**Background**

We supply motors to a large maker of crop-spraying drones, which reopens the price every year and expects it to fall. Its next multirotor needs a brushless propeller motor for each arm, complete with lead and plug. This is a mid-priced product: cost counts heavily, but a motor that fails drops an aircraft.

**Goals**

- Unloaded speed of 85 rpm per volt at the propeller, on a 48 V battery.
- 1,500 W input and 3.5 N m continuously; 9 N m with a propeller pull of 216 N (22 kgf) for up to 30 s.
- At most 1.5 kg with lead and plug.
- At most 105 mm in diameter and 70 mm above the arm, with nothing below the arm's face.
- The lead reaches a socket 750 mm from the motor.
- A workshop can remove and refit the rotor with hand tools and a simple fixture. Wear parts are standard sizes with more than one source.

**Constraints**

- Volume: 40,000 a year.
- Arm: an open pad that lets air reach the motor's underside, with four M4 screws on a 45 mm circle.
- Propeller: 11 mm spigot, four M4 screws on a 24 mm circle. A cooling cover that turns with it takes four M3 screws on a 60 mm circle, 45 degrees from those.
- Socket: three power contacts for 4.5 mm pins on a 7.2 mm circle, each in a 5.2 mm mouth; a nose for a 14 mm bore with a 2 x 1.2 mm key; a coupling nut with a 17.5 x 2 mm stub thread. There are no signal lines.
- Environment: pesticide and fertiliser spray, dust, hosing down, many short flights a day.
- We machine, wind, mould and assemble in house. Regular suppliers cover sheet metal, castings, forgings, extrusions, gears, electronics, rubber, magnets, heat treatment and coatings.

# The design

**What the propeller asks**

At 85 rpm/V the torque constant is 9.55 / 85 = 0.112 N m/A. Continuous torque therefore takes 31 A and peak torque 80 A. At 48 V the unloaded speed is 4,080 rpm. The bearings must take 216 N upward while the winding rides out 30 s at 80 A. Spray will reach everything that isn't sealed.

**Direct drive, with the rotor outside**

A small motor behind a 5:1 gear would need only 1.8 N m, but at 20,400 rpm. It adds gears, oil and seals to wear in the spray, so the propeller bolts straight to the rotor.

An inner rotor would shield the magnets. Within 105 mm, though, teeth, yoke and housing leave it a gap diameter of about 69 mm. The same magnetic shear then needs a stack of 30 x (80/69)² = 40 mm, inside a larger core. The core alone then gains roughly 0.2 kg of steel, which uses up the slack in the mass limit. An outer rotor puts the gap at 80 mm with a 30 mm stack, inside a 92 mm bell.

**Many poles, thin steel**

Twenty-four teeth work with 20 or 28 magnets at the same winding factor, 0.933. Twenty would lower the frequency, but each pole carries 1.4 times the flux, so the steel ring grows from 2.5 to 3.5 mm and gains about 80 g. I take 28. The frequency is then 4,080 / 60 x 14 = 952 Hz, so the core is 145 electrical-steel sheets of 0.2 mm, stamped, varnished and bonded to 30 mm.

Each tooth has 23 turns of 0.7 mm wire. Neighbours are in series, and four such pairs lie in parallel in each side of a delta. With an estimated 0.19 mWb a pole, 14 x 46 x 0.933 x 0.19 mWb gives 0.114 V s/rad, or 84 rpm/V. Resistance between two leads is about 27 milliohms cold, so copper loss is 26 W at 31 A and 172 W at 80 A.

**Open to air, sealed piece by piece**

A closed bell keeps spray out but leaves the winding to cool mainly through its base. I leave the motor open. Air enters through six windows in the foot and the hollow core seat, and leaves through eight in the cap. Epoxy covers the core's ends and slots, and varnish the coils and tooth faces. The bearings have rubber seals, a rotating lip overlaps the bearing tube by 1 mm, and a screwed cover closes the tube below. Two windows drain the tray where the lead leaves.

**Carrying the pull**

Two 15 x 28 x 7 mm sealed bearings sit 31 mm apart between centres in the base's central tube, with a step between them. Propeller screws pass through the shaft's flange into the cap, so motor torque goes from cap to propeller without twisting the shaft below its flange. The pull lifts the cap against the flange's underside. It then runs down the shaft, through circlip, washer and shim into the lower inner ring, and through the balls to the outer ring and the step. The static rating is about ten times the pull.

A wave washer at 175 N/mm, squeezed from 0.9 to 0.6 mm, pushes the shaft up, as the propeller does, and so preloads both bearings with 52 N. The shim, 0.3 to 0.9 mm, is chosen at assembly to set that height.

The outer rings are pressed and the shaft slides, with 0.01 mm of play, so fitting the rotor puts no pressing force through the balls. The 0.02 mm press disappears when base and bearings are about 70 K warmer; retaining compound holds the rings then.

**Pieces at 40,000 a year**

The base is die-cast in A380 and e-coated. Its core seat and both bearing seats are turned in one chucking, because the magnets run only 0.5 mm from the teeth. A 2 mm key backs the core's bond: 9 N m at 26 mm radius is 346 N, or about 25 MPa on the key's flank in the base.

The cap is forged in 6061-T6, then turned and milled. Die casting would be cheaper, but this piece holds the propeller on threads with 1 mm of wall, and I want sound, heat-treated metal there. Four spokes are 8 mm wide and four 4 mm. If the wide ones alone carried 9 N m as cantilevers, they would see about 25 MPa.

The ring is turned from mild steel tube. The cap's spigot is pressed and bonded into it. Bought arc magnets are bonded inside, held at pitch by dogs on the cap above and a moulded comb below. The shaft is hardened 420 stainless steel, ground on its seats.

**Three wires out from under a spinning bell**

The coil ends run below the coils in three laced bundles. Eight meet each 6 mm² silicone wire in a copper splice. The splices lie 6 mm apart in a moulded clamp, in bays filled with epoxy, with 1.1 mm of resin between them and the base. The clamp's ribs and a ridge in the base grip the sleeved lead, so a pull doesn't reach the winding. The clamp's highest point stays 1 mm below the rotor's comb.

Outside, the wires run in an open braid between two shrink sleeves. At 80 A, 0.9 m of lead loses about 33 W, and its 145 g of copper would warm by nearly 20 K in 30 s.

The plug's shell, rear cap and insert are glass-filled nylon of V0 grade. Its gold-plated copper pins are potted, and a silicone seal closes each phase separately. The barrel carries the thread for the coupling nut.

**Building it, and taking the rotor off**

The core is stacked, coated, wound and varnished. With it upside down, the wires are soldered on and the splices potted in the clamp. The core is then bonded to the base, which already holds the bearings, and the clamp is screwed down while its resin is wet. Cap, ring, magnets, comb and shaft are joined and balanced with epoxy compound. The rotor slides in through a guide that resists the magnets' pull. Shim, washer, circlip and cover follow, then the plug.

In the workshop, with the motor off the arm, three screws and the circlip release the rotor. Old bearings need heat to break their compound, and new ones may need another shim.

**Against the brief**

- Speed: 84 rpm/V by calculation against 85; to be tested, since the flux is an estimate.
- 1,500 W and 3.5 N m: 31 A at 48 V is 1,488 W. Continuous temperature is to be tested.
- 9 N m and 216 N for 30 s: bearings, key and spokes have ample strength: 268 N with preload on a static rating of about 2.2 kN, and 25 MPa where A380 yields at about 160 and 6061-T6 endures about 95 in fatigue; the rest of the load path is to be tested. The winding takes 5.2 kJ, enough to heat its 149 g of copper by 90 K if nothing else shared it. I expect about 50 K; to be tested.
- Mass: met, at an estimated 1.35 kg of the 1.5 allowed.
- Size: met, at 92 mm diameter (limit 105) and 60.5 mm height to the flange's face (limit 70). Nothing stands below the arm's face.
- Lead: met, at about 850 mm from bell to plug, for 750.
- Arm, cooling cover and socket: met, by four M4 on 45 mm, four M3 on 60 mm, and 4.5 mm pins on 7.2 mm in a keyed 14 mm bore with a 17.5 x 2 mm thread.
- Propeller: met, with an 11 mm bore and four M4 on 24 mm. With a 3 mm flange and 1.5 mm counterbores, four screw heads would stand 0.5 mm proud and keep a hub with a flat face from seating. The flange is therefore 4 mm thick and its counterbores 2.3 mm deep, so that the 2 mm heads lie 0.3 mm below its face.
- Rotor removal and standard wear parts: three screws, a circlip and a sliding shaft need only hand tools; the guide has still to be drawn. Bearings and circlip are standard sizes; the wave washer and shims still need two sources each.
- Spray, dust and hosing: to be tested. Open windings depend wholly on their coatings.
- Many short flights: not shown. Bearing life and heat build-up must be worked out once the buyer gives flight times.
- Price: not costed; each piece needs a price at 40,000 a year before release.

Two weak spots stay open. Choosing a shim adds a measurement to every motor, which the costing must include. The pins are rated at 45 A, and at 90 A only briefly, so the controller must enforce the 30 s limit. The buyer has yet to confirm that it does.

design.py (build123d, millimetres) builds the pieces and their assembly, and ends with product, the parts list, where each made piece names the folder of its shop programs. Its other words: bodies: what moves as one, the first standing still; joins: how the copies of a body hold; joints: a tree, each at 0 in the pose drawn; flexible: thin and springy; cables: drawn only; order: each copy with the way it comes from, and how far; show: about six seconds of the product at work; part_of: the larger machine; in_place: wound, tied or threaded where it sits; yearly: how many are made in a year; spec: the ratings, loads, sizes and flows of such a product; drives: what moves each axis; tools: tool points with their payload. Part 1 of 2:

FILE: design.py
"""Outrunner motor of a crop-spraying multirotor: 8030 stator, 24 slots, 28 poles, 85 rpm/V, with its lead and plug."""

from bisect import bisect
from collections import Counter
from functools import cache
from math import atan2, cos, degrees, hypot, radians, sin, sqrt, tan

from build123d import *


UP = (Align.CENTER, Align.CENTER, Align.MIN)
DOWN = (Align.CENTER, Align.CENTER, Align.MAX)
EDGE = 0.3  # broken edges
LEAD_IN = 0.5  # mouths of seats
GLUE = 0.05  # bond line
CLEAR = {2: 2.4, 2.5: 2.7, 3: 3.4, 4: 4.3}  # clearance holes, by thread

# Stator core
TEETH = 24
CORE_D, CORE_BORE, YOKE_D = 80, 52, 57
STACK = 30  # the core is stacked to this height within one sheet
SHEET, SHEETS = 0.2, 145  # thin sheet for 950 Hz
SHEET_PITCH = (STACK - SHEET) / (SHEETS - 1)  # a sheet and its film of insulating and bonding varnish
CORE_Z = 12.5
TOOTH_W, SHOE_W, SHOE_X, SLOT_R = 4, 8.4, 38.7, 0.4
COAT = 0.2  # epoxy on the core's ends and in its slots
KEY_W, KEY_L, KEY_Z, KEY_NOTCH_R = 2, 16, 14, 0.2  # DIN 6885 key at the stator's +y
STATOR_TURN = 13  # the lead leaves along the stator's -y

# Winding: 23 turns on each tooth, neighbours in series, four such pairs in parallel in each side of a delta.
# 46 turns in series, a winding factor of 0.933 and 0.19 mWb a pole give 85 rpm/V.
PATTERN = "AabBCcaABbcC" * 2  # a small letter is a reversed coil
DELTA = {"A": ("red", "blue"), "B": ("black", "red"), "C": ("blue", "black")}  # the splices between which each phase lies
WIRE_D, WIRE_PITCH, LAYERS = 0.7, 0.79, (12, 11)
COIL_X, TAIL_L = SHOE_X - COAT - WIRE_PITCH * LAYERS[0], 3
LANE_R, LANE_Z, LANE_PITCH = 31, 6.5, 2.2  # the coil ends run side by side in three bundles, laced to the coils' heads and varnished
LINK_R, LINK_Z = 29, 8.8  # the wire crosses from tooth to tooth uncut

# Bell
BELL_D, RING_WALL, RING_H, SKIRT_Z = 92, 2.5, 35, 10
RING_BORE = BELL_D - 2 * RING_WALL
SEAM_Z = SKIRT_Z + RING_H
POLES, AIR_GAP, MAGNET_L, MAGNET_ARC = 28, 0.5, 30, 10.6
MAGNET_R = CORE_D / 2 + AIR_GAP
SPACER_D, SPACER_BORE, SPACER_H, COMB_W, COMB_H = 86.7, 82, 2, 1.4, 6
PUTTY_D, PUTTY_H, PUTTY_R = 7, 2, 24  # sized and placed on the balancing machine

# Cap, measured from the seam
CAP_H, SPOKE_T, BROW_R, BROW_DROP = 7, 4.5, 3, 1.6
BROW_X = BELL_D / 2 - sqrt(BROW_R**2 - (BROW_R - BROW_DROP) ** 2)
BOSS_H, BOSS_BLEND = 4.5, 1.5
WINDOW_IN, WINDOW_OUT, WINDOW_R = 38, 82, 2.5
WIDE_SPOKE, NARROW_SPOKE = 8, 4
EYE_PCD, EYE_D, EYE_THREAD = 60, 6, 3  # tapped for a cooling cover
RIM_BORE, SPIGOT_FIT, DOG_H = 82.6, 0.06, 2  # the spigot ends in dogs between the magnets, 8 N on each at peak torque
SPIGOT_H = SEAM_Z - CORE_Z - MAGNET_L
LIP_BORE, LIP_Z, RECESS_Z = 35, 0.5, 3  # the lip laps the bearing tube against spray
FLANGE_Z = SEAM_Z + CAP_H + BOSS_H

# Flanged shaft, measured from under the flange
FLANGE_D, FLANGE_T = 30, 4
PROP_PCD, PROP_THREAD, PROP_PILOT, PROP_PILOT_L = 24, 4, 11, 10  # propeller hub: 4 x M4 on 24, spigot 11
SCREW_PCD, SCREW_THREAD, SCREW_L = 22, 3, 8
HEAD_D, HEAD_H, SINK_D, SINK_H = 5.5, 2, 6, 2.3  # DIN 7984 M3 and its counterbore: the heads lie 0.3 below the face, so a flat propeller hub seats
HOLLOW_D, HOLLOW_L = 8, 46  # depth
PILOT_D, PILOT_PLAY, WAIST_D, SHAFT_END_Z = 17, 0.03, 14.6, 4
RELIEF_W = 1.5

# Bearings 6902-2RS C3 and their retainer
JOURNAL_D, BEARING_D, BEARING_W, INNER_RING_D, OUTER_RING_BORE = 15, 28, 7, 19.2, 19.7
LOWER_Z, UPPER_Z = 8.5, 39.5
TUBE_H = UPPER_Z + BEARING_W
SEAT_FIT = 0.02  # N7 bores, wet with retaining compound, which holds the outer rings when the warm aluminium has grown off them
JOURNAL_PLAY = 0.01  # g6 journals: the bell slides in and out, and no fitting force passes through the balls
WAVE_D, WAVE_T, WAVES, WAVE_FREE, WAVE_FITTED = 18.4, 0.4, 3, 0.9, 0.6  # 175 N/mm: it preloads both bearings with 50 N, the way that the propeller pulls
SHOULDER_Z = TUBE_H + WAVE_FITTED
# The shim is chosen to set the wave washer's height: the thinnest suits parts at their full widths, the others make up what these lack, and the balls' play.
SHIM_D, SHIM_T, SHIM_THICKEST, WASHER_D, WASHER_T = 19, 0.3, 0.9, 21, 1.5
CLIP_T, CLIP_GROOVE_D, CLIP_GROOVE_W = 1, 14.3, 1.1  # DIN 471 15 x 1
CLIP_Z = LOWER_Z - SHIM_T - WASHER_T - CLIP_T

SEAT_BORE, SEAT_D, SHOULDER_D, SEAT_H = 49, CORE_BORE - GLUE, 55, CORE_Z + STACK
TUBE_D, STEP_BORE = 33, 25
RIB_W, RIB_Z, RIB_R, NOTCH_R = 2, 30, 1.5, 1.3
FOOT_D, FOOT_FLAT, FOOT_T, CONE_H, RIM_T, RIM_H = 88, 82.6, 3, 5.5, 2.2, 8.5
INLET_IN, INLET_OUT, INLET_R, FOOT_SPOKE = 58, 77, 3, 6
MOUNT_PCD, MOUNT_THREAD, MOUNT_DEPTH, MOUNT_BOSS, BOSS_Z = 45, 4, 8, 7.6, 13  # arm mount: 4 x M4 on 45
MOUNT_ANGLES = (45, 135, 225, 315)
COVER_D, COVER_T, COVER_Z, COVER_PLAY, COVER_PCD, COVER_BOSS = 39, 1, 3, 0.2, 33.2, 5.4
COVER_ANGLES = (45, 165, 285)
COVER_THREAD, COVER_DEPTH, COVER_SCREW_L = 2.5, 6, 6
TAP_DRILL = {2.5: 2.05, 3: 2.5, 4: 3.3}
TRAY_W, TRAY_T, TRAY_Y, NOTCH_W, NOTCH_Y = 21, 1.5, -26.7, 34, -32.8
DRAIN_X, DRAIN_Y, DRAIN_L, DRAIN_W = 14.5, -29.7, 10, 5.4  # a window each side of the tray, under the coil ends
DRAFT, CAST_R, STOCK = 1.5, 0.8, 0.5

# Lead clamp: a ribbed saddle over the lead, and behind it a box with a bay for each splice
CLAMP_R, CLAMP_ANGLE, CLAMP_W, CLAMP_H = 38.6, 20, 6, 5.3
CLAMP_SCREW, CLAMP_SCREW_L, CLAMP_SINK_D, CLAMP_SINK_H, NUT_D, NUT_L = 2, 5, 4.5, 1.8, 3, 4
CLAMP_ANGLES = (-90 - CLAMP_ANGLE, -90 + CLAMP_ANGLE)
BOX_W, BOX_Y, BOX_WALL, BOX_DROP, BOX_DRAFT, CHANNEL_W = 20, -27.3, 1, 1.3, 1, 2.2
SADDLE_Y, BEAM_W, BEAM_H = -42, 2.8, 6.5
SQUEEZE, RIDGE_R, RIDGE_Y = 0.3, 1, -39.4  # from above by the saddle, and as much from below by a ridge in the tray
GRIP_R, GRIP_H, GRIP_PITCH = 0.8, 0.6, 3  # a rib of the saddle on each side of that ridge
CHANNEL_Y = BOX_Y - BOX_WALL - CHANNEL_W / 2
TIER_Z, TIER_PITCH = 6.4, 1.6  # the three bundles of coil ends lie over each other in the box's channel

# Lead: three thin-wall silicone wires of 6 mm2 (ISO 6722, 200 C) in an open braid
CORE_WIRE_D, SHRINK_T, STRAND_D = 4.3, 0.6, 0.5
CARRIERS, BRAID_LAY = 24, 56
LEAD_Z = TRAY_T + SHRINK_T + CORE_WIRE_D / 2
JOINT_Y, JOINT_L, JOINT_D, JOINT_BORE, JOINT_PITCH = -31.2, 5, 4.6, 4, 6
JOINT_Z = FOOT_T + CLAMP_H - BOX_WALL - JOINT_D / 2 - 2 * GLUE  # against the box's roof, on 1.1 of resin
FAN_L = 10  # the wires spread to the splices' pitch
SLEEVE_Y, SLEEVE_L, TAIL_SLEEVE_L, BRAID_GRIP = -37, 23, 15, 5
LEAD_PATH = [(16.5, -69, 5), (24, -78.5, 6.5), (35, -85, 6.5), (47, -88.5, 6), (60, -89, 6), (74, -86, 6), (86.5, -78, 6), (97, -65.5, 5), (104.5, -50, 5),
             (107, -34, 5), (103.5, -17.5, 5), (95, -2, 4.5), (82.5, 12.5, 4.5), (67.5, 24.5, 4.5), (55.5, 32.5, 4.5), (33, 46, 4.5), (3, 54, 4.5), (-27, 47, 4.5), (-47, 30, 4.5),
             (-59.5, 15, 4.5), (-67.5, 3.5, 4.5), (-74, -12, 4.5), (-75.5, -30, 4.5), (-71, -50, 4.5), (-63, -68.5, 4.5), (-51.5, -86, 4.5), (-37.5, -100, 4.5),
             (-22, -109.5, 4.5), (-7, -115, 4.5), (11, -117, 5.5), (28, -115.5, 8), (43, -110, 12), (58, -100.5, 16), (71, -88.5, 18), (80.5, -74, 19), (87, -57, 19),
             (90.5, -38, 18), (90.5, -15, 17.5), (86, 7, 16.5), (77, 28.5, 15.5), (64, 51, 15), (48, 72, 14.5)]
# Along the lead: distance, spread (1 side by side, 0 bunched), twist, slack of the braid
LEAD_LAY = [(0, 1, 0, 0), (BRAID_GRIP, 1, 0, 0), (14, 1, 0, 1.2), (45, 0, 55, 0.8), (75, 0, 110, 0), (115, 0.3, 180, 0), (155, 0.8, 180, 0.3), (215, 0, 180, 0.3), (450, 0, 180, 0),
            (590, 0, 180, 0), (670, 0, 300, 0.3), (715, 0, 420, 0.5), (775, 0, 510, 1.1), (807, 0, 535, 1), (825, 0, 540, 0), (900, 0, 540, 0)]

# Plug, measured from its rear face
PLUG_AT, PLUG_HEADING, PLUG_DIP, TAIL_HEADING, TAIL_GAP = (13.5, 108, 14), 143, 9, 136, 3
PLUG_L, BARREL_D, COLLAR_D, COLLAR_T, REAR_D, REAR_L = 33.5, 17.5, 19.6, 1.5, 18.5, 12
CUFF_D, CUFF_L = 19.3, 2
FLUTES, FLUTE_D, FLUTE_DEEP, DISH_D, DISH_H = 12, 4, 0.2, 15, 1.2
# The barrel's ribs are a stub thread, 17.5 x 2: the socket's coupling nut runs on it, and draws the socket's shoulder onto the barrel's rim.
THREAD_PITCH, THREAD_DEEP, THREAD_ROOT, THREAD_FLANK, THREAD_Z, THREAD_TURNS = 2, 0.5, 0.6, 30, 16.5, 9
MOUTH_D, PLUG_BORE, PLUG_WALL, PLUG_DRAFT, FLOOR_Z, NECK_D, NECK_L = 14, 13.3, 1.5, 0.6, 19, 15.4, 7
PLUG_KEY_W, PLUG_KEY_H = 2, 1.2  # from the mouth to the floor: it clocks the socket before the pins meet it
CONTACT_PCD, CONTACT_D, CONTACT_L, TIP_R = 7.2, 4.5, 12.5, 1.2  # solid pins for 4.5 mm spring sockets (XT90 size: 45 A, 90 A for short)
GROOVE_D, CUP_L, CUP_BORE, CUP_DEPTH = 3.6, 6, 3.5, 5
INSERT_T, FIN_T, FIN_L, SLIP = 1.5, 1.2, 9, 0.1
# Radial seal: a collar lies in a groove of each pin, and its bead is squeezed 20% in the socket's mouth of 5.2, with room beside it to bulge
SEAL_D, SEAL_T, SEAL_L, SEAL_GRIP, SEAL_COLLAR, BEAD_D, BEAD_R = 13.6, 1, 3.5, 0.2, 4.5, 5.5, 0.5
INSERT_Z = FLOOR_Z - PLUG_WALL - INSERT_T
CUP_Z = INSERT_Z - SLIP - CUP_L
CONTACT_ANGLES = {"red": 0, "black": 120, "blue": 240}


def polar(r, angle, z=0):
    return Vector(r * cos(radians(angle)), r * sin(radians(angle)), z)


def lean(height, angle=DRAFT):
    """How far a drafted wall moves over its height."""
    return height * tan(radians(angle))


def rims(part, z, diameter):
    """The circular edges of that diameter at that height."""
    return [e for e in part.edges().filter_by(GeomType.CIRCLE) if abs(e.arc_center.Z - z) < 1e-4 and abs(2 * e.radius - diameter) < 1e-4]


def corners(sketch):
    """The vertices at which the outlines of a sketch in work turn sharply."""
    found = []
    for wire in sketch.wires():
        for vertex in wire.vertices():
            ways = [e.tangent_at(Vector(vertex)) for e in wire.edges() if any((Vector(v) - Vector(vertex)).length < 1e-6 for v in e.vertices())]
            if len(ways) == 2 and abs(ways[0].dot(ways[1])) < 0.999:
                found.append(vertex)
    return found


def plain_ring(outside, bore, height):
    with BuildPart() as ring:
        Cylinder(outside / 2, height, align=UP)
        Hole(bore / 2)
    return ring.part


# ---------------------------------------------------------------- rotor
@cache
def cap_windows():
    """Eight windows between four wide spokes and four narrow ones with an eye."""
    with BuildSketch() as windows:
        Circle(WINDOW_OUT / 2)
        Circle(WINDOW_IN / 2, mode=Mode.SUBTRACT)
        with PolarLocations(BELL_D / 4, 4):
            Rectangle(BELL_D / 2, WIDE_SPOKE, mode=Mode.SUBTRACT)
        with PolarLocations(BELL_D / 4, 4, 45):
            Rectangle(BELL_D / 2, NARROW_SPOKE, mode=Mode.SUBTRACT)
        with PolarLocations(EYE_PCD / 2, 4, 45):
            Circle(EYE_D / 2, mode=Mode.SUBTRACT)
        fillet(corners(windows), WINDOW_R)
    return windows.sketch


def make_cap():
    spigot, top, under, end = (RING_BORE + SPIGOT_FIT) / 2, CAP_H + BOSS_H, CAP_H - SPOKE_T, -SPIGOT_H - DOG_H
    with BuildPart() as cap:
        with BuildSketch(Plane.XZ):
            with BuildLine():
                Polyline((BROW_X, CAP_H), (FLANGE_D / 2, CAP_H), (FLANGE_D / 2, top), (PILOT_D / 2, top), (PILOT_D / 2, RECESS_Z), (LIP_BORE / 2, RECESS_Z),
                         (LIP_BORE / 2, LIP_Z), (WINDOW_IN / 2 - EDGE, LIP_Z), (WINDOW_IN / 2 - EDGE, under), (RIM_BORE / 2, under), (RIM_BORE / 2, end),
                         (spigot, end), (spigot, 0), (BELL_D / 2, 0), (BELL_D / 2, CAP_H - BROW_DROP))
                RadiusArc((BELL_D / 2, CAP_H - BROW_DROP), (BROW_X, CAP_H), -BROW_R)
            make_face()
        revolve(axis=Axis.Z)
        fillet(rims(cap, CAP_H, FLANGE_D), BOSS_BLEND)
        chamfer(rims(cap, top, FLANGE_D) + rims(cap, top, PILOT_D) + rims(cap, end, 2 * spigot), LEAD_IN)
        chamfer(rims(cap, 0, BELL_D), EDGE / 2)
        with BuildSketch(Plane.XY.offset(end)):  # seats for the magnets' ends, between the dogs
            Circle(BELL_D / 2)
            with PolarLocations((spigot + RIM_BORE / 2) / 2, POLES, 180 / POLES):
                Rectangle(2 * RING_WALL, COMB_W, mode=Mode.SUBTRACT)
        extrude(amount=DOG_H, mode=Mode.SUBTRACT)
        extrude(cap_windows(), CAP_H, mode=Mode.SUBTRACT)
        spokes = cap.faces().filter_by(Plane.XY).group_by(Axis.Z)[-2][0]
        chamfer([edge for window in spokes.inner_wires() if len(window.edges()) > 1 for edge in window.edges()], EDGE)
        with Locations((0, 0, CAP_H)), PolarLocations(EYE_PCD / 2, 4, 45):
            CounterSinkHole(EYE_THREAD / 2, EYE_THREAD / 2 + EDGE, counter_sink_angle=90)
        with PolarLocations(PROP_PCD / 2, 4):
            Hole(PROP_THREAD / 2)
        with PolarLocations(SCREW_PCD / 2, 4, 45):
            Hole(SCREW_THREAD / 2)
    return cap.part


def make_rotor_ring():
    with BuildPart() as ring:
        Cylinder(BELL_D / 2, RING_H, align=UP)
        Hole(RING_BORE / 2)
        chamfer(rims(ring, 0, BELL_D) + rims(ring, 0, RING_BORE) + rims(ring, RING_H, RING_BORE), EDGE)
        chamfer(rims(ring, RING_H, BELL_D), EDGE / 2)
    return ring.part


def make_shaft():
    shoulder, end = SHOULDER_Z - FLANGE_Z, SHAFT_END_Z - FLANGE_Z
    upper, lower, groove = UPPER_Z - FLANGE_Z, LOWER_Z + BEARING_W - FLANGE_Z, CLIP_Z - FLANGE_Z
    with BuildPart() as shaft:
        Cylinder(FLANGE_D / 2, FLANGE_T, align=UP)
        Cylinder((PILOT_D - PILOT_PLAY) / 2, -shoulder, align=DOWN)
        Cylinder((JOURNAL_D - JOURNAL_PLAY) / 2, -end, align=DOWN)
        with BuildSketch(Plane.XZ):  # waist between the journals, relief at the shoulder, circlip groove
            for d, z, width in ((WAIST_D, lower + 1, upper - lower - 2), (WAIST_D, shoulder - RELIEF_W, RELIEF_W), (CLIP_GROOVE_D, groove, CLIP_GROOVE_W)):
                with Locations((d / 2, z)):
                    Rectangle(1, width, align=Align.MIN)
        revolve(axis=Axis.Z, mode=Mode.SUBTRACT)
        with Locations((0, 0, FLANGE_T)):
            CounterBoreHole(HOLLOW_D / 2, PROP_PILOT / 2, PROP_PILOT_L, HOLLOW_L)
        with Locations((0, 0, FLANGE_T - HOLLOW_L)):  # the drill's point
            Cone(0, HOLLOW_D / 2, HOLLOW_D / 2 * tan(radians(20)), align=DOWN, mode=Mode.SUBTRACT)
        chamfer(rims(shaft, FLANGE_T, FLANGE_D) + rims(shaft, 0, FLANGE_D) + rims(shaft, FLANGE_T, PROP_PILOT), EDGE)
        chamfer(rims(shaft, end, JOURNAL_D - JOURNAL_PLAY), LEAD_IN)
        with Locations((0, 0, FLANGE_T)):
            with PolarLocations(PROP_PCD / 2, 4):
                CounterSinkHole(CLEAR[PROP_THREAD] / 2, (CLEAR[PROP_THREAD] + EDGE) / 2, FLANGE_T, 90)
            with PolarLocations(SCREW_PCD / 2, 4, 45):
                CounterBoreHole(CLEAR[SCREW_THREAD] / 2, SINK_D / 2, SINK_H, FLANGE_T)
    return shaft.part


def make_magnet():
    with BuildPart() as magnet:
        with BuildSketch() as arc:
            Circle(RING_BORE / 2 - GLUE)
            Circle(MAGNET_R, mode=Mode.SUBTRACT)
            Polygon((0, 0), polar(BELL_D, -MAGNET_ARC / 2), polar(BELL_D, MAGNET_ARC / 2), align=None, mode=Mode.INTERSECT)
            chamfer(arc.vertices(), EDGE)
        extrude(amount=MAGNET_L)
    return magnet.part


def make_magnet_spacer():
    """A comb that keeps the magnets' lower ends at their pitch."""
    with BuildPart() as spacer:
        Cylinder(SPACER_D / 2, SPACER_H, align=DOWN)
        Hole(SPACER_BORE / 2)
        with BuildSketch():
            with PolarLocations((SPACER_D + SPACER_BORE) / 4, POLES, 180 / POLES):
                Rectangle((SPACER_D - SPACER_BORE) / 2 - 2 * EDGE, COMB_W)
        extrude(amount=COMB_H, taper=DRAFT)
    return spacer.part


def make_balancing_putty():
    with BuildPart() as putty:
        Cone(PUTTY_D / 2 - PUTTY_H, PUTTY_D / 2, PUTTY_H, align=DOWN)
    return putty.part


# ---------------------------------------------------------------- stator
def slot_outline(turn=0):
    """The corners of one slot, with their radii, from its mouth round to its mouth."""
    half = 180 / TEETH
    side = [(CORE_D / 2 + 1, SHOE_W / 2, 0), (SHOE_X, SHOE_W / 2, SLOT_R), (SHOE_X, TOOTH_W / 2, SLOT_R), (sqrt(YOKE_D**2 - TOOTH_W**2) / 2, TOOTH_W / 2, SLOT_R)]
    flanks = [(x, y, r, turn) for x, y, r in side] + [(x, -y, r, turn + 2 * half) for x, y, r in side[::-1]]
    return [(Vector(x, y).rotate(Axis.Z, angle), r) for x, y, r, angle in flanks]


@cache
def core_outline(coat=0):
    """The plan of the core; with coat, that of the epoxy on it."""
    with BuildSketch() as slot:
        Polygon(*[p for p, _ in slot_outline()][::-1], align=None)
        fillet([v for v in slot.vertices() if hypot(v.X, v.Y) < CORE_D / 2], SLOT_R)
        if coat:
            offset(amount=-coat)
    with BuildSketch() as plan:
        Circle(CORE_D / 2 - coat / 2)
        Circle(CORE_BORE / 2 + coat / 2, mode=Mode.SUBTRACT)
        with PolarLocations(0, TEETH):
            add(slot.sketch, mode=Mode.SUBTRACT)
        with Locations((0, CORE_BORE / 2)):
            RectangleRounded(KEY_W + GLUE + coat, KEY_W + 2 * KEY_NOTCH_R + coat, KEY_NOTCH_R, mode=Mode.SUBTRACT)
    return plan.sketch


def make_lamination():
    with BuildPart() as lamination:
        extrude(core_outline(), SHEET)
    return lamination.part


def make_core_insulation():
    """Epoxy powder fused on the bonded stack; tooth faces, bore and the land that rests on the base are masked."""
    with BuildPart() as skin:
        extrude(core_outline(COAT).moved(Pos(0, 0, -COAT)), STACK + 2 * COAT)
        extrude(core_outline(), STACK, mode=Mode.SUBTRACT)
        Cylinder(SHOULDER_D / 2 + COAT, COAT, align=DOWN, mode=Mode.SUBTRACT)
    return skin.part


def coil_legs():
    """Where the wire runs up and down beside its tooth: out from the yoke to the shoe, and back over that layer."""
    legs, x = [], COIL_X
    for layer, turns in enumerate(LAYERS):
        y, step = TOOTH_W / 2 + COAT + WIRE_D / 2 + layer * WIRE_PITCH, WIRE_PITCH / 2 * (-1) ** layer
        legs += [Vector(x + k * step, y * (-1) ** k) for k in range(2 * turns)]
        x = legs[-1].X
    return legs


def make_coil():
    legs = coil_legs()
    with BuildPart() as coil:
        with BuildLine() as wire:
            for k, leg in enumerate(legs):
                low, high = leg - (0, 0, TAIL_L if k in (0, len(legs) - 1) else 0), leg + (0, 0, STACK)
                end = Line(high, low) @ 1 if k % 2 else Line(low, high) @ 1
                if k < len(legs) - 1:
                    TangentArc(end, legs[k + 1] + (0, 0, end.Z), tangent=(0, 0, (-1) ** k))
        with BuildSketch(Plane(legs[0] - (0, 0, TAIL_L))):
            Circle(WIRE_D / 2)
        sweep(path=wire.wire())
    return coil.part


def sunk(sketch, top, floor, angle=DRAFT):
    """Drafted pockets with that outline at their top."""
    with BuildPart() as pockets:
        extrude(sketch.moved(Pos(0, 0, top)), top - floor, dir=(0, 0, -1))
    return [p.draft(p.faces().filter_by(Plane.XY, reverse=True), Plane.XY.offset(top), -angle) for p in pockets.solids()]


def ribs(top, width, bury):
    """Four ribs from the bearing tube to the core seat, with flared ends that are buried a little in the walls."""
    with BuildSketch() as shafts:
        Circle(SEAT_BORE / 2 - lean(SEAT_H - top) + bury)
        Circle(TUBE_D / 2 + lean(TUBE_H + STOCK - top) - bury, mode=Mode.SUBTRACT)
        with PolarLocations(SEAT_BORE / 4, 4, MOUNT_ANGLES[0]):
            Rectangle(SEAT_BORE, width, mode=Mode.SUBTRACT)
        fillet(corners(shafts), RIB_R)
    with BuildPart() as web:
        with Locations((0, 0, -STOCK)):
            add(plain_ring(SEAT_BORE + 1, TUBE_D - 1, top + STOCK))
        add(sunk(shafts.sketch, top, -2 * STOCK), mode=Mode.SUBTRACT)
    return web.part


def air_inlets():
    """The plan of the windows in the foot, under the coils."""
    with BuildSketch() as inlets:
        Circle(INLET_OUT / 2)
        Circle(INLET_IN / 2, mode=Mode.SUBTRACT)
        with PolarLocations(FOOT_D / 4, 8):
            Rectangle(FOOT_D / 2, FOOT_SPOKE, mode=Mode.SUBTRACT)
        Polygon((0, 0), polar(FOOT_D, MOUNT_ANGLES[2]), polar(FOOT_D, MOUNT_ANGLES[3]), align=None, mode=Mode.SUBTRACT)
        fillet(corners(inlets), INLET_R)
    return inlets.sketch


def notch(width, y):
    """The plan of a notch that runs from y out through the rim."""
    with BuildSketch() as plan:
        with Locations((0, y)):
            RectangleRounded(width, FOOT_D / 4, NOTCH_R, align=(Align.CENTER, Align.MAX))
    return plan.sketch


def drains():
    """The plan of the two windows that drain the lead's tray."""
    with BuildSketch() as plan:
        with Locations((-DRAIN_X, DRAIN_Y), (DRAIN_X, DRAIN_Y)):
            RectangleRounded(DRAIN_L, DRAIN_W, RIB_R)
    return plan.sketch


def dish_outline():
    """The outside of the base's foot as cast, from the mounting face up to the rim."""
    return [(FOOT_FLAT / 2 - STOCK * (FOOT_D - FOOT_FLAT) / 2 / CONE_H, -STOCK), (FOOT_D / 2 + EDGE, CONE_H + 2 * EDGE * CONE_H / (FOOT_D - FOOT_FLAT)), (FOOT_D / 2 + STOCK, RIM_H)]


@cache
def base_casting():
    """The base as it leaves the die, with stock on the faces that are turned."""
    top, seat, rim, middle = TUBE_H + STOCK, SEAT_H + STOCK, FOOT_D / 2 - RIM_T, (LOWER_Z + TUBE_H) / 2
    bore, step, end = BEARING_D / 2 - STOCK, STEP_BORE / 2 - STOCK, COVER_Z - STOCK
    with BuildPart() as casting:
        with BuildSketch(Plane.XZ) as section:  # foot with its rim and the core seat; bearing tube
            Polygon((SEAT_BORE / 2 - lean(seat), -STOCK), *dish_outline(), (rim, RIM_H), (rim - EDGE, CONE_H + STOCK),
                    (rim - RIM_T + STOCK, FOOT_T), (SHOULDER_D / 2 + lean(CORE_Z + STOCK - FOOT_T), FOOT_T), (SHOULDER_D / 2, CORE_Z + STOCK),
                    (SEAT_D / 2 + EDGE + lean(STACK, DRAFT / 2), CORE_Z + STOCK), (SEAT_D / 2 + EDGE, seat), (SEAT_BORE / 2 + lean(STOCK), seat), align=None)
            fillet(section.vertices().filter_by_position(Axis.Y, FOOT_T, FOOT_T), CAST_R)
            Polygon((bore + EDGE, end), (TUBE_D / 2 + lean(top - end), end), (TUBE_D / 2, top), (bore + EDGE, top), (bore - SLIP, UPPER_Z + STOCK), (step + EDGE, UPPER_Z + STOCK),
                    (step - EDGE, middle), (step + EDGE, LOWER_Z + BEARING_W - STOCK), (bore - EDGE, LOWER_Z + BEARING_W - STOCK), align=None)
        revolve(axis=Axis.Z)
        add(ribs(RIB_Z, RIB_W, 0.1))
        add(ribs(BOSS_Z, MOUNT_BOSS, 0.15))  # thickened for the arm's screws
        with Locations([polar(COVER_PCD / 2, a, end) for a in COVER_ANGLES[1:]]):
            Cone(COVER_BOSS / 2 + lean(BOSS_Z - end), COVER_BOSS / 2, BOSS_Z - end, align=UP)
        with Locations((0, 0, end)):  # room for the bottom cover
            Cone(COVER_D / 2 - EDGE, COVER_D / 2 - STOCK, COVER_Z, align=DOWN, mode=Mode.SUBTRACT)
        add(sunk(air_inlets(), FOOT_T, -STOCK, 2 * DRAFT), mode=Mode.SUBTRACT)
        add(sunk(notch(NOTCH_W, NOTCH_Y), RIM_H, FOOT_T, 2 * DRAFT), mode=Mode.SUBTRACT)
        add(sunk(notch(TRAY_W, TRAY_Y), CORE_Z + STOCK, TRAY_T), mode=Mode.SUBTRACT)
        add(sunk(drains(), FOOT_T + CAST_R, -STOCK, 2 * DRAFT), mode=Mode.SUBTRACT)
        with Locations((0, RIDGE_Y, TRAY_T + SQUEEZE - RIDGE_R)):
            Cylinder(RIDGE_R, TRAY_W, rotation=(0, 90, 0))
    return casting.part


def make_base():
    bore = BEARING_D - SEAT_FIT
    with BuildPart() as base:
        add(base_casting())
        with BuildSketch(Plane.XZ):  # the turned outline: mounting face, rim, core seat and bearing seats
            Polygon((bore / 2, COVER_Z), (COVER_D / 2 + COVER_PLAY / 2, COVER_Z), (COVER_D / 2 + COVER_PLAY / 2, 0), (FOOT_D / 2, 0),
                    (FOOT_D / 2, CORE_Z), (SEAT_D / 2, CORE_Z), (SEAT_D / 2, SEAT_H), (SEAT_BORE / 2 - 2, SEAT_H), (SEAT_BORE / 2 - 2, TUBE_H),
                    (bore / 2, TUBE_H), (bore / 2, UPPER_Z), (STEP_BORE / 2, UPPER_Z), (STEP_BORE / 2, LOWER_Z + BEARING_W),
                    (bore / 2, LOWER_Z + BEARING_W), align=None)
        revolve(axis=Axis.Z, mode=Mode.INTERSECT)
        chamfer(rims(base, TUBE_H, bore) + rims(base, COVER_Z, bore), LEAD_IN)
        chamfer(rims(base, SEAT_H, SEAT_D), EDGE)
        add(make_core_key().moved(Pos(0, CORE_BORE / 2, KEY_Z)), mode=Mode.SUBTRACT)
        for pcd, angles, z, thread, depth in ((MOUNT_PCD, MOUNT_ANGLES, 0, MOUNT_THREAD, MOUNT_DEPTH), (COVER_PCD, COVER_ANGLES, COVER_Z, COVER_THREAD, COVER_DEPTH)):
            with Locations([polar(pcd / 2, a, z) for a in angles]):
                Cylinder(thread / 2, depth, align=UP, mode=Mode.SUBTRACT)
                Cylinder(TAP_DRILL[thread] / 2, depth + 0.6 * thread, align=UP, mode=Mode.SUBTRACT)
        with Locations([Pos(polar(CLAMP_R, a)) * Rot(180, 0, 0) for a in CLAMP_ANGLES]):
            CounterBoreHole(CLEAR[CLAMP_SCREW] / 2, CLAMP_SINK_D / 2, CLAMP_SINK_H, FOOT_T)
    return base.part


def make_bottom_cover():
    with BuildPart() as cover:
        Cylinder(COVER_D / 2, COVER_T, align=UP)
        with Locations([polar(COVER_PCD / 2, a) for a in COVER_ANGLES]):
            Hole(CLEAR[COVER_THREAD] / 2)
    return cover.part


def clamp_body():
    """The clamp's outside: two feet, the box that reaches down into the tray, and a beam across the saddle."""
    with BuildPart() as body:
        with BuildSketch():
            with BuildLine(mode=Mode.PRIVATE) as middle:
                CenterArc((0, 0), CLAMP_R, CLAMP_ANGLES[0], 2 * CLAMP_ANGLE)
            SlotArc(middle.wire(), CLAMP_W)
        extrude(amount=CLAMP_H, taper=DRAFT)
        with BuildSketch(), Locations((0, BOX_Y)):
            RectangleRounded(BOX_W, BOX_Y - SADDLE_Y, BOX_WALL, align=(Align.CENTER, Align.MAX))
        extrude(amount=CLAMP_H, taper=BOX_DRAFT)
        with BuildSketch() as rim:
            with Locations((0, BOX_Y)):
                Rectangle(BOX_W, BOX_Y - RIDGE_Y, align=(Align.CENTER, Align.MAX))
            fillet(rim.vertices().group_by(Axis.Y)[-1], BOX_WALL)
        extrude(amount=-BOX_DROP)
        with BuildSketch(Plane.XY.offset(CLAMP_H)), Locations((0, SADDLE_Y + lean(CLAMP_H))):
            RectangleRounded(BOX_W - 2 * lean(CLAMP_H), BEAM_W, BOX_WALL, align=(Align.CENTER, Align.MIN))
        extrude(amount=BEAM_H - CLAMP_H, taper=DRAFT)
    return body.part


@cache
def splice_room():
    """The room in the clamp's box, down to the tray: three bays between barriers, and a channel across their mouths that is open at both ends."""
    floor, high, mouths = TRAY_T - FOOT_T, FOOT_T - TRAY_T + CLAMP_H - BOX_WALL, CHANNEL_Y - CHANNEL_W / 2
    with BuildPart() as room:
        with BuildSketch(Plane.XY.offset(floor)):
            with Locations((0, CHANNEL_Y)):
                Rectangle(BOX_W + 2 * EDGE, CHANNEL_W)
                Rectangle(BOX_W - 2 * BOX_WALL, CHANNEL_Y - SLEEVE_Y, align=(Align.CENTER, Align.MAX))
            with Locations((-JOINT_PITCH / 2, mouths), (JOINT_PITCH / 2, mouths)):
                Rectangle(BOX_WALL, mouths - SLEEVE_Y - EDGE, align=(Align.CENTER, Align.MAX), mode=Mode.SUBTRACT)
        extrude(amount=high)
        draft(room.faces().filter_by(Plane.XY, reverse=True), Plane.XY.offset(floor), BOX_DRAFT)
        fillet([e for e in room.edges().group_by(Axis.Z)[-1] if e.length > JOINT_L and e.center().Y > SLEEVE_Y + BOX_WALL], EDGE)
    return room.part


def make_lead_clamp():
    """It stands on the base's foot, squeezes the sleeved lead into its tray, and keeps the three splices apart."""
    arch = 2 * LEAD_Z - TRAY_T - SQUEEZE - FOOT_T
    with BuildPart() as clamp:
        add(clamp_body())
        add(splice_room(), mode=Mode.SUBTRACT)
        with BuildSketch(Plane.XZ.offset(-SLEEVE_Y - EDGE)) as tunnel:
            with Locations((0, TRAY_T - FOOT_T)):
                Trapezoid(BOX_W - 2 * BOX_WALL, arch + FOOT_T - TRAY_T, 90 - BOX_DRAFT, align=(Align.CENTER, Align.MIN))
            fillet(tunnel.vertices().group_by(Axis.Y)[-1], CORE_WIRE_D / 2)
        extrude(amount=FOOT_D / 4, mode=Mode.SUBTRACT)
        with Locations((0, RIDGE_Y, arch - GRIP_H + GRIP_R)), GridLocations(0, GRIP_PITCH, 1, 2):
            Cylinder(GRIP_R, BOX_W - 2 * BOX_WALL, rotation=(0, 90, 0))
        with Locations([polar(CLAMP_R, a) for a in CLAMP_ANGLES]):
            Cylinder(NUT_D / 2, NUT_L + EDGE, align=UP, mode=Mode.SUBTRACT)
    return clamp.part


# ---------------------------------------------------------------- lead and plug
def make_phase_joint():
    """A parallel splice: the conductor enters from outside, eight coil ends from inside, and they are soldered over its whole length."""
    return plain_ring(JOINT_D, JOINT_BORE, JOINT_L)


def make_joint_potting():
    """Epoxy that fills the clamp's box: it seals each splice, the stripped coil ends and the primed ends of the jackets, and keeps any pull off the winding."""
    with BuildPart() as potting:
        add(splice_room())
        with Locations(Plane.XZ.offset(-JOINT_Y)):
            with Locations([(x, JOINT_Z - FOOT_T) for x in JOINT_X.values()]):
                Cylinder(JOINT_D / 2, JOINT_L, align=UP, mode=Mode.SUBTRACT)
            with Locations([(x, LEAD_Z - FOOT_T, JOINT_L) for x in JOINT_X.values()]):
                Cylinder(CORE_WIRE_D / 2, JOINT_L, align=UP, mode=Mode.SUBTRACT)
    return potting.part


def wire_pitch(y):
    """The pitch of the three wires, which spread under the bell toward their splices."""
    t = min(max(1 - (JOINT_Y - JOINT_L - y) / FAN_L, 0), 1)
    return CORE_WIRE_D + (JOINT_PITCH - CORE_WIRE_D) * (1 - cos(radians(180 * t))) / 2


def shrunk(stations, outline):
    """A heat-shrink sleeve through stations of (z, bundle size, room for the braid)."""
    with BuildPart() as sleeve:
        for wall, mode in ((SHRINK_T, Mode.ADD), (0, Mode.SUBTRACT)):
            loft([outline(size, CORE_WIRE_D / 2 + room + wall).moved(Pos(0, 0, z)) for z, size, room in stations], ruled=True, mode=mode)
    return sleeve.part


def flat_bundle(half, radius):
    with BuildSketch(mode=Mode.PRIVATE) as outline:
        SlotCenterToCenter(2 * half, 2 * radius)
    return outline.sketch


def round_bundle(circle, radius):
    with BuildSketch(mode=Mode.PRIVATE) as outline:
        RegularPolygon(circle, 3)
        offset(amount=radius)
    return outline.sketch


def make_motor_sleeve():
    grip = SLEEVE_L - BRAID_GRIP
    fan = [(z, wire_pitch(SLEEVE_Y - z), 0) for z in (0, FAN_L / 4, FAN_L * 3 / 4, FAN_L)]
    free = shrunk([*fan, (grip - 4, CORE_WIRE_D, 0), (grip - 1, CORE_WIRE_D, STRAND_D), (SLEEVE_L, CORE_WIRE_D, STRAND_D)], flat_bundle)
    dents = [(0, CORE_WIRE_D / 2 + SHRINK_T - GRIP_H + GRIP_R, SLEEVE_Y - RIDGE_Y + side * GRIP_PITCH / 2) for side in (-1, 1)]
    with BuildPart() as sleeve:  # the clamp's two ribs dent it into the wires
        with Locations(dents):
            Cylinder(GRIP_R + SHRINK_T, BOX_W, rotation=(0, 90, 0))
        loft([flat_bundle(size, CORE_WIRE_D / 2 + SHRINK_T / 2).moved(Pos(0, 0, z)) for z, size, _ in fan], ruled=True, mode=Mode.INTERSECT)
        add(free)
        with Locations(dents):
            Cylinder(GRIP_R, BOX_W, rotation=(0, 90, 0), mode=Mode.SUBTRACT)
    return sleeve.part


def make_plug_sleeve():
    bunched = CORE_WIRE_D / sqrt(3)
    return shrunk([(0, bunched, STRAND_D), (BRAID_GRIP - 1, bunched, STRAND_D), (BRAID_GRIP + 1, bunched, 0), (TAIL_SLEEVE_L - 4, bunched, 0), (TAIL_SLEEVE_L, bunched + 0.5, 0.1)], round_bundle)


def thread_groove():
    """One turn of the barrel's thread; it starts on the mould's parting."""
    root, flare = BARREL_D / 2 - THREAD_DEEP, lean(2 * THREAD_DEEP, THREAD_FLANK)
    with BuildPart() as groove:
        with BuildLine() as path:
            Helix(THREAD_PITCH, THREAD_PITCH, root)
        with BuildSketch(Plane.XZ) as section:
            Polygon((root, -THREAD_ROOT / 2), (root + 2 * THREAD_DEEP, -THREAD_ROOT / 2 - flare), (root + 2 * THREAD_DEEP, THREAD_ROOT / 2 + flare), (root, THREAD_ROOT / 2), align=None)
            fillet(section.vertices().group_by(Axis.X)[0], EDGE)
        sweep(path=path.wire(), is_frenet=True)
    return groove.part.rotate(Axis.Z, 90)


def make_plug_shell():
    back, front, wall = REAR_L - NECK_L, REAR_L + COLLAR_T, FLOOR_Z - PLUG_WALL
    mouth, nose, groove = MOUTH_D / 2 + lean(PLUG_L - FLOOR_Z, PLUG_DRAFT), THREAD_DEEP + SLIP, thread_groove()
    with BuildPart() as shell:
        with BuildSketch(Plane.XZ) as section:
            Polygon((0, wall), (PLUG_BORE / 2, wall), (PLUG_BORE / 2 + lean(wall - back, PLUG_DRAFT), back), (NECK_D / 2 - lean(NECK_L, PLUG_DRAFT), back), (NECK_D / 2, REAR_L),
                    (COLLAR_D / 2, REAR_L), (COLLAR_D / 2, front - EDGE), (BARREL_D / 2, front), (BARREL_D / 2, PLUG_L - nose), (BARREL_D / 2 - nose, PLUG_L),
                    (mouth + EDGE, PLUG_L), (mouth, PLUG_L - LEAD_IN), (MOUTH_D / 2, FLOOR_Z), (0, FLOOR_Z), align=None)
            fillet(section.vertices().group_by(Axis.X)[-1], LEAD_IN)
            fillet([v for v in section.vertices() if v.X > 0 and abs(v.Y - FLOOR_Z) < PLUG_WALL + SLIP], EDGE)
            fillet([v for v in section.vertices() if (round(v.X, 3), round(v.Y, 3)) in ((NECK_D / 2, REAR_L), (BARREL_D / 2, front))], EDGE)
        revolve(axis=Axis.Z)
        for turn in range(THREAD_TURNS):
            add(groove.moved(Pos(0, 0, THREAD_Z + turn * THREAD_PITCH)), mode=Mode.SUBTRACT)
        with BuildSketch(Plane.XY.offset(FLOOR_Z)):  # key for the socket's groove
            with Locations((PLUG_KEY_H - MOUTH_D / 2, 0)):
                Rectangle(PLUG_KEY_H + LEAD_IN, PLUG_KEY_W, align=(Align.MAX, Align.CENTER))
        extrude(amount=PLUG_L - LEAD_IN - FLOOR_Z, taper=PLUG_DRAFT)
        chamfer(shell.edges(Select.LAST).filter_by(Axis.Y).group_by(Axis.Z)[-1], LEAD_IN)
        with PolarLocations(CONTACT_PCD / 2, 3):
            Hole(CONTACT_D / 2 + SLIP)
    return shell.part


def make_plug_cap():
    floor, cuff = DISH_H + PLUG_WALL, REAR_L - CUFF_L
    with BuildPart() as cap:
        with BuildSketch(Plane.XZ) as section:
            Polygon((0, DISH_H), (DISH_D / 2 - LEAD_IN, DISH_H), (DISH_D / 2, 0), (REAR_D / 2 - lean(cuff, PLUG_DRAFT), 0), (REAR_D / 2, cuff - LEAD_IN),
                    (CUFF_D / 2 - lean(CUFF_L, PLUG_DRAFT), cuff), (CUFF_D / 2, REAR_L),
                    (NECK_D / 2 + SLIP, REAR_L), (NECK_D / 2 + SLIP - lean(REAR_L - floor, PLUG_DRAFT), floor), (0, floor), align=None)
            fillet([v for v in section.vertices() if v.X > 0 and v.Y < cuff - CUFF_L], LEAD_IN)
        revolve(axis=Axis.Z)
        chamfer(rims(cap, REAR_L, NECK_D + 2 * SLIP), EDGE)
        with BuildSketch():  # finger flutes
            with PolarLocations(REAR_D / 2 + FLUTE_D / 2 - FLUTE_DEEP - lean(cuff, PLUG_DRAFT), FLUTES, 180 / FLUTES):
                Circle(FLUTE_D / 2)
        extrude(amount=cuff - 2, taper=PLUG_DRAFT, mode=Mode.SUBTRACT)
        with PolarLocations(CONTACT_PCD / 2, 3):
            Hole(CORE_WIRE_D / 2 + 2 * SLIP)
    return cap.part


def make_plug_insert():
    """The contacts go into its slots from the side, with their wires soldered on; it lies on the shell's floor, and its fins part the cups."""
    with BuildPart() as insert:
        Cylinder(PLUG_BORE / 2 - SLIP, INSERT_T, align=UP)
        chamfer(rims(insert, INSERT_T, PLUG_BORE - 2 * SLIP), EDGE)
        with BuildSketch() as fins:
            with PolarLocations(0, 3, 60):
                Rectangle(PLUG_BORE / 2 - LEAD_IN, FIN_T, align=(Align.MIN, Align.CENTER))
            fillet(corners(fins), LEAD_IN)
        extrude(amount=-FIN_L, taper=PLUG_DRAFT)
        fillet(insert.faces().filter_by(Plane.XY).sort_by(Axis.Z)[1].inner_wires()[0].edges(), 2 * SLIP)
        with BuildSketch(), PolarLocations(CONTACT_PCD, 3):
            SlotCenterToCenter(CONTACT_PCD, GROOVE_D + SLIP)
        extrude(amount=INSERT_T, mode=Mode.SUBTRACT)
    return insert.part


def make_plug_potting():
    """Epoxy poured into the shell's rear: it runs through the insert's slots into the floor's holes, leaves no room round the contacts, and takes the pull of the wires."""
    back, wall = REAR_L - NECK_L, FLOOR_Z - PLUG_WALL
    insert, contact = make_plug_insert(), make_contact()
    with BuildPart() as potting:
        with Locations((0, 0, back)):
            Cone(PLUG_BORE / 2 + lean(wall - back, PLUG_DRAFT), PLUG_BORE / 2, wall - back, align=UP)
        fillet(rims(potting, wall, PLUG_BORE), EDGE)
        with Locations((0, 0, wall)), PolarLocations(CONTACT_PCD / 2, 3):
            Cylinder(CONTACT_D / 2 + SLIP, PLUG_WALL, align=UP)
        add(insert.moved(Pos(0, 0, INSERT_Z)), mode=Mode.SUBTRACT)
        with PolarLocations(CONTACT_PCD / 2, 3):
            Cylinder(CORE_WIRE_D / 2, CUP_Z + CUP_DEPTH, align=UP, mode=Mode.SUBTRACT)
            add(contact.moved(Pos(0, 0, CUP_Z)), mode=Mode.SUBTRACT)
    return potting.part


def make_contact():
    """From the mouth of its solder cup: a groove for the insert, a land in the shell's floor, a groove for the seal, and the pin."""
    floor = FLOOR_Z - CUP_Z
    with BuildPart() as contact:
        Cylinder(CONTACT_D / 2, floor + CONTACT_L, align=UP)
        fillet(rims(contact, floor + CONTACT_L, CONTACT_D), TIP_R)
        with BuildSketch(Plane.XZ):
            for z, width in ((CUP_L, INSERT_T + SLIP), (floor, SEAL_L)):
                with Locations((GROOVE_D / 2, z)):
                    Rectangle(1, width, align=Align.MIN)
        revolve(axis=Axis.Z, mode=Mode.SUBTRACT)
        Cylinder(CUP_BORE / 2, CUP_DEPTH, align=UP, mode=Mode.SUBTRACT)
    return contact.part


def make_plug_seal():
    """A mat on the shell's floor with a beaded collar round each pin; it seals each phase by itself, and doesn't push the socket out."""
    with BuildPart() as seal:
        Cylinder(SEAL_D / 2, SEAL_T, align=UP)
        with Locations((PLUG_KEY_H + SLIP - MOUTH_D / 2, 0)):  # room for the key
            Box(2 * PLUG_KEY_H, PLUG_KEY_W + 2 * SLIP, SEAL_T, align=(Align.MAX, Align.CENTER, Align.MIN), mode=Mode.SUBTRACT)
        with PolarLocations(CONTACT_PCD / 2, 3):
            Cylinder(SEAL_COLLAR / 2, SEAL_L, align=UP)
            with Locations((0, 0, (SEAL_T + SEAL_L) / 2)):
                Torus(BEAD_D / 2 - BEAD_R, BEAD_R)
            Hole((GROOVE_D - SEAL_GRIP) / 2)
    return seal.part


# ---------------------------------------------------------------- standard parts
def make_outer_ring():
    with BuildPart() as ring:
        add(plain_ring(BEARING_D, OUTER_RING_BORE, BEARING_W))
        chamfer(rims(ring, 0, BEARING_D) + rims(ring, BEARING_W, BEARING_D), EDGE)
    return ring.part


def make_circlip():
    lug_r, lug_y, eye = 9, 2.4, 1.7
    with BuildPart() as clip:
        with BuildSketch():
            with Locations((-0.5, 0)):
                Circle(CLIP_GROOVE_D / 2 + 1.7)
            with Locations((lug_r - LEAD_IN, lug_y), (lug_r - LEAD_IN, -lug_y)):
                Circle(eye)
                Circle(eye / 2, mode=Mode.SUBTRACT)
            Circle(CLIP_GROOVE_D / 2, mode=Mode.SUBTRACT)
            Rectangle(2 * lug_r, 1.6, align=(Align.MIN, Align.CENTER), mode=Mode.SUBTRACT)
        extrude(amount=CLIP_T)
    return clip.part


def socket_screw(thread, length, head_d, head_h, key, button=False):
    with BuildPart() as screw:
        Cylinder(thread / 2, length, align=DOWN)
        Cylinder(head_d / 2, head_h, align=UP)
        fillet(rims(screw, head_h, head_d), head_h - 0.25 if button else EDGE)
        chamfer(rims(screw, -length, thread), EDGE)
        with BuildSketch(Plane.XY.offset(head_h)):
            RegularPolygon(key / 2, 6, major_radius=False)
        extrude(amount=-0.7 * head_h, mode=Mode.SUBTRACT)
    return screw.part


def make_clamp_screw():
    head, high = 4, 1.6
    with BuildPart() as screw:
        Cylinder(CLAMP_SCREW / 2, CLAMP_SCREW_L, align=DOWN)
        chamfer(rims(screw, -CLAMP_SCREW_L, CLAMP_SCREW), 0.25)
        Cylinder(head / 2, high, align=UP)
        fillet(rims(screw, high, head), 0.8)
        with Locations((0, 0, high)), PolarLocations(0, 2, 0, 180):  # cross recess
            Box(2, 0.5, 1, align=DOWN, mode=Mode.SUBTRACT)
    return screw.part


def make_clamp_nut():
    with BuildPart() as nut:
        Cylinder(NUT_D / 2, NUT_L, align=DOWN)
        Hole(CLAMP_SCREW / 2)
    return nut.part


def make_core_key():
    with BuildPart() as key:
        with BuildSketch(Plane.XZ):
            with Locations((0, KEY_L / 2)):
                SlotOverall(KEY_L, KEY_W, rotation=90)
        extrude(amount=KEY_W / 2, both=True)
    return key.part


def make_wave_washer():
    """At its free height."""
    rise, step = (WAVE_FREE - WAVE_T) / 2, 30 // WAVES
    with BuildPart() as washer:
        with BuildLine(mode=Mode.PRIVATE):
            rings = [Spline([polar(d / 2, a, rise * (1 - cos(radians(WAVES * a)))) for a in range(0, 360, step)], periodic=True) for d in (JOURNAL_D + SLIP, WAVE_D)]
        extrude(Face.make_surface_from_curves(*[ring.edge() for ring in rings]), WAVE_T, dir=(0, 0, 1))
    return washer.part


# ---------------------------------------------------------------- places
STATOR = Rot(0, 0, STATOR_TURN)
PLUG = Plane(Pos(PLUG_AT) * Rot(0, 0, PLUG_HEADING) * Rot(0, 90 + PLUG_DIP, 0) * Rot(0, 0, 180))
TAIL = Plane(PLUG.origin - PLUG.z_dir * TAIL_GAP - polar(TAIL_SLEEVE_L, TAIL_HEADING), x_dir=(0, 0, 1), z_dir=polar(1, TAIL_HEADING))
JOINT_X = {"blue": -JOINT_PITCH, "red": 0, "black": JOINT_PITCH}


def on_stator(point):
    return Vector(point).rotate(Axis.Z, STATOR_TURN)


def tooth_angle(k):
    """Teeth count anticlockwise from the one over the lead."""
    return -90 + k * 360 / TEETH


def cable(d, finish, points):
    ways = [(points[min(k + 1, len(points) - 1)] - points[max(k - 1, 0)]).normalized() for k in range(len(points))]
    return {"d": d, "finish": finish, "through": [["stator", [round(v, 2) for v in p], [round(v, 3) for v in w]] for p, w in zip(points, ways)]}

@cache
def lead_line():
    """The middle of the lead, from the braid's start in one sleeve to its end in the other."""
    start = [on_stator((0, SLEEVE_Y - SLEEVE_L + back, LEAD_Z)) for back in (BRAID_GRIP, 0)]
    end = [TAIL.from_local_coords((0, 0, z)) for z in (0, BRAID_GRIP - 1.5)]
    return Spline(*start, *LEAD_PATH, *end, tangents=[on_stator((0, -1, 0)), TAIL.z_dir], tangent_scalars=[1, 1])


@cache
def lead_section(distance):
    """The lead at that distance: its plane, x to the left and y up, where each wire lies in it, and the braid's slack."""
    k = bisect([row[0] for row in LEAD_LAY], distance) - 1
    t = (distance - LEAD_LAY[k][0]) / (LEAD_LAY[k + 1][0] - LEAD_LAY[k][0])
    spread, twist, slack = (a + (b - a) * t * t * (3 - 2 * t) for a, b in zip(LEAD_LAY[k][1:], LEAD_LAY[k + 1][1:]))
    half, rise = CORE_WIRE_D * cos(radians(60 * (1 - spread))), CORE_WIRE_D * sin(radians(60 * (1 - spread)))
    wires = {"blue": (-half, rise / 3), "red": (0, -2 * rise / 3), "black": (half, rise / 3)}
    way = lead_line() % (distance / lead_line().length)
    plane = Plane(lead_line() @ (distance / lead_line().length), x_dir=Vector(0, 0, 1).cross(way), z_dir=way)
    return plane, {colour: Vector(at).rotate(Axis.Z, -twist) for colour, at in wires.items()}, slack


def lead_steps(step):
    count = round(lead_line().length / step)
    return [lead_line().length * k / count for k in range(count + 1)]


def phase_wire(colour, finish):
    """From the splice under the coils, through clamp, braid and plug cap, into its contact's cup."""
    contact = polar(CONTACT_PCD / 2, CONTACT_ANGLES[colour])
    fan = [JOINT_Y - JOINT_L - FAN_L * k / 4 for k in range(6)]
    points = [on_stator((JOINT_X[colour] / JOINT_PITCH * wire_pitch(y), y, LEAD_Z)) for y in fan]
    points += [plane.from_local_coords(wires[colour]) for plane, wires, _ in map(lead_section, lead_steps(8))]
    points += [TAIL.from_local_coords(polar(CORE_WIRE_D / sqrt(3), CONTACT_ANGLES[colour], TAIL_SLEEVE_L - 3))]
    points += [PLUG.from_local_coords(contact + (0, 0, z)) for z in (DISH_H + 1, REAR_L - NECK_L + 1, CUP_Z)]
    return cable(CORE_WIRE_D, finish, points)


def braid_carrier(k):
    """One carrier of the braid, laid round the three wires; odd and even ones cross."""
    points = []
    for distance in lead_steps(BRAID_LAY / 12):
        plane, wires, slack = lead_section(distance)
        angle = 360 * (k // 2 / (CARRIERS // 2) + (-1) ** k * distance / BRAID_LAY)
        reach = min((max(w.dot(polar(1, angle + a)) for w in wires.values()) + (CORE_WIRE_D + STRAND_D) / 2 + slack) / cos(radians(a)) for a in range(-75, 76, 15))
        points.append(plane.from_local_coords(polar(reach, angle)))
    return cable(STRAND_D, "#17181b plastic", points)


def coil_tail(k, entering):
    """Radius and angle of the tail by which the current enters or leaves coil k."""
    leg = coil_legs()[0 if entering == PATTERN[k].isupper() else -1]
    return leg.length, tooth_angle(k) + degrees(atan2(leg.Y, leg.X))


def coil_end(r, angle, colour, laid):
    """From a tail out to its phase's bundle of four, the short way round, down to its tier in the clamp's channel, and into its splice."""
    side, lane, x = 1 if angle < 90 else -1, list(JOINT_X).index(colour), JOINT_X[colour]
    lead, tier = 90 - 180 * side, TIER_Z - lane * TIER_PITCH
    away, entry = abs(angle - lead), degrees(atan2(BOX_W / 2, -CHANNEL_Y))
    place = polar(WIRE_PITCH / sqrt(2), 45 + 90 * laid[colour, side])
    laid[colour, side] += 1

    def on_lane(turn):
        spread, rise = (min(max((turn - start) / run, 0), 1) for start, run in ((entry, 10), (entry + 4, 16)))
        return polar(LANE_R + lane * LANE_PITCH * spread + place.X, lead + side * turn, tier + (LANE_Z - tier) * rise + place.Y)

    points = [polar(r, angle, CORE_Z - TAIL_L)]
    if away < entry + 10:  # over the box's roof, and back into its side
        points += [polar(LINK_R - EDGE, lead + side * turn, LINK_Z + EDGE / 2 + place.Y / 4) for turn in range(round(away) + 3, round(entry) + 10, 4)]
        turn = entry + 12
        points += [(on_lane(turn) + polar(LINK_R, lead + side * turn, LINK_Z)) / 2]
    else:
        turn = away - 3
        points += [polar((r + LANE_R + lane * LANE_PITCH) / 2, angle, LINK_Z - WIRE_PITCH), (on_lane(turn) + polar(LANE_R + lane * LANE_PITCH, angle, LINK_Z)) / 2]
    while (turn := turn - (10 if turn > 60 else 4)) > entry + 2:
        points += [on_lane(turn)]
    points += [Vector(along, CHANNEL_Y - place.X, tier + place.Y) for along in (side * (BOX_W / 2 + EDGE), x + side * (JOINT_D / 2 + EDGE))]
    return points + [Vector(x + side * (WIRE_PITCH + place.X), y, (JOINT_Z + tier) / 2 + place.Y) for y in (JOINT_Y, JOINT_Y - JOINT_L / 2)]


def winding_links():
    """Each pair of coils is wound from one length of wire: its cross-over, and its two ends."""
    links, laid, tail = [], Counter(), CORE_Z - TAIL_L
    for k in range(0, TEETH, 2):
        (r, out), (_, into) = coil_tail(k, False), coil_tail(k + 1, True)
        links.append([polar(r, out, tail), polar(LINK_R, out + 2, LINK_Z), polar(LINK_R, into - 2, LINK_Z), polar(r, into, tail)])
        for end, colour in zip((coil_tail(k, True), coil_tail(k + 1, False)), DELTA[PATTERN[k].upper()]):
            links.append(coil_end(*end, colour, laid))
    return [cable(WIRE_D, "copper", [on_stator(p) for p in link]) for link in links]


if __name__ == "__main__":
    lamination, coil, magnet, contact, joint = make_lamination(), make_coil(), make_magnet(), make_contact(), make_phase_joint()
    outer_ring, inner_ring = make_outer_ring(), plain_ring(INNER_RING_D, JOURNAL_D, BEARING_W)
    flange_screw = socket_screw(SCREW_THREAD, SCREW_L, HEAD_D, HEAD_H, 2)
    cover_screw, clamp_screw, clamp_nut = socket_screw(COVER_THREAD, COVER_SCREW_L, 4.7, 1.4, 1.5, button=True), make_clamp_screw(), make_clamp_nut()
    assembly = Compound(children=[
        STATOR * make_base(),  # Base-1
        *[STATOR * Pos(0, 0, CORE_Z + k * SHEET_PITCH) * lamination for k in range(SHEETS)],  # Lamination
        STATOR * Pos(0, 0, CORE_Z) * make_core_insulation(),  # Core insulation-1
        *[STATOR * Rot(0, 0, tooth_angle(k)) * Pos(0, 0, CORE_Z) * coil for k in range(TEETH)],  # Coil
        STATOR * Pos(0, CORE_BORE / 2, KEY_Z) * make_core_key(),  # Core key-1
        *[Pos(0, 0, z) * outer_ring for z in (LOWER_Z, UPPER_Z)],  # Bearing outer ring
        *[Pos(0, 0, z) * inner_ring for z in (LOWER_Z, UPPER_Z)],  # Bearing inner ring
        STATOR * Pos(0, 0, COVER_Z - COVER_T) * make_bottom_cover(),  # Bottom cover-1
        *[STATOR * Pos(polar(COVER_PCD / 2, a, COVER_Z - COVER_T)) * Rot(180, 0, 0) * cover_screw for a in COVER_ANGLES],  # Cover screw
        STATOR * Pos(0, 0, FOOT_T) * make_lead_clamp(),  # Lead clamp-1
        *[STATOR * Pos(polar(CLAMP_R, a, FOOT_T)) * Rot(180, 0, 0) * clamp_nut for a in CLAMP_ANGLES],  # Clamp insert
        *[STATOR * Pos(polar(CLAMP_R, a, CLAMP_SINK_H)) * Rot(180, 0, 0) * clamp_screw for a in CLAMP_ANGLES],  # Clamp screw
        *[STATOR * Pos(x, JOINT_Y, JOINT_Z) * Rot(90, 0, 0) * joint for x in JOINT_X.values()],  # Phase joint
        STATOR * Pos(0, 0, FOOT_T) * make_joint_potting(),  # Joint potting-1
        STATOR * Pos(0, SLEEVE_Y, LEAD_Z) * Rot(90, 0, 0) * make_motor_sleeve(),  # Motor sleeve-1
        TAIL.location * make_plug_sleeve(),  # Plug sleeve-1
        PLUG.location * make_plug_shell(),  # Plug shell-1
        PLUG.location * make_plug_cap(),  # Plug cap-1
        PLUG.location * Pos(0, 0, INSERT_Z) * make_plug_insert(),  # Plug insert-1
        PLUG.location * make_plug_potting(),  # Plug potting-1
        *[PLUG.location * Rot(0, 0, a) * Pos(CONTACT_PCD / 2, 0, CUP_Z) * contact for a in CONTACT_ANGLES.values()],  # Contact
        PLUG.location * Pos(0, 0, FLOOR_Z) * make_plug_seal(),  # Plug seal-1
        Pos(0, 0, SEAM_Z) * make_cap(),  # Cap-1
        Pos(0, 0, SKIRT_Z) * make_rotor_ring(),  # Rotor ring-1
        Pos(0, 0, CORE_Z) * make_magnet_spacer(),  # Magnet spacer-1
        *[Rot(0, 0, k * 360 / POLES) * Pos(0, 0, CORE_Z) * magnet for k in range(0, POLES, 2)],  # North magnet
        *[Rot(0, 0, k * 360 / POLES) * Pos(0, 0, CORE_Z) * magnet for k in range(1, POLES, 2)],  # South magnet
        Pos(-PUTTY_R, 0, SEAM_Z + CAP_H - SPOKE_T) * make_balancing_putty(),  # Balancing putty-1
        Pos(0, 0, FLANGE_Z) * make_shaft(),  # Shaft-1
        *[Pos(polar(SCREW_PCD / 2, 45 + 90 * k, FLANGE_Z + FLANGE_T - SINK_H)) * flange_screw for k in range(4)],  # Flange screw
        Pos(0, 0, TUBE_H) * make_wave_washer(),  # Wave washer-1
        Pos(0, 0, LOWER_Z - SHIM_T) * plain_ring(SHIM_D, JOURNAL_D + SLIP, SHIM_T),  # Shim-1
        Pos(0, 0, CLIP_Z + CLIP_T) * plain_ring(WASHER_D, JOURNAL_D + SLIP, WASHER_T),  # Thrust washer-1
        Pos(0, 0, CLIP_Z) * make_circlip(),  # Circlip-1
    ])


def copies(name, count):
    return [f"{name}-{k + 1}" for k in range(count)]


SHEET_NAMES, COILS = copies("Lamination", SHEETS), copies("Coil", TEETH)
MAGNETS = copies("North magnet", POLES // 2) + copies("South magnet", POLES // 2)
ABOVE, BELOW, OUTWARD, REARWARD = [0, 0, 1], [0, 0, -1], list(on_stator((0, -1, 0))), list(-PLUG.z_dir)
# 85 rpm/V is 0.112 N m/A: 3.5 N m at 31 A, 9 N m at 80 A, and 4,080 rpm unloaded at 48 V.
# A 0.9 m propeller pulls 12 kgf at the rated 1,500 W. Its 22 kgf take the peak current, which the controller allows for 30 s: the lead then warms by 20 K, the winding by about 50.
RATED_TORQUE, PEAK_TORQUE, THRUST, KV, VOLTS = 3.5, 9, 216, 85, 48

product = {
    "name": "Agricultural drone outrunner motor 8030, 85 rpm/V",
    "yearly": 40000,
    "part_of": "crop-spraying multirotor",
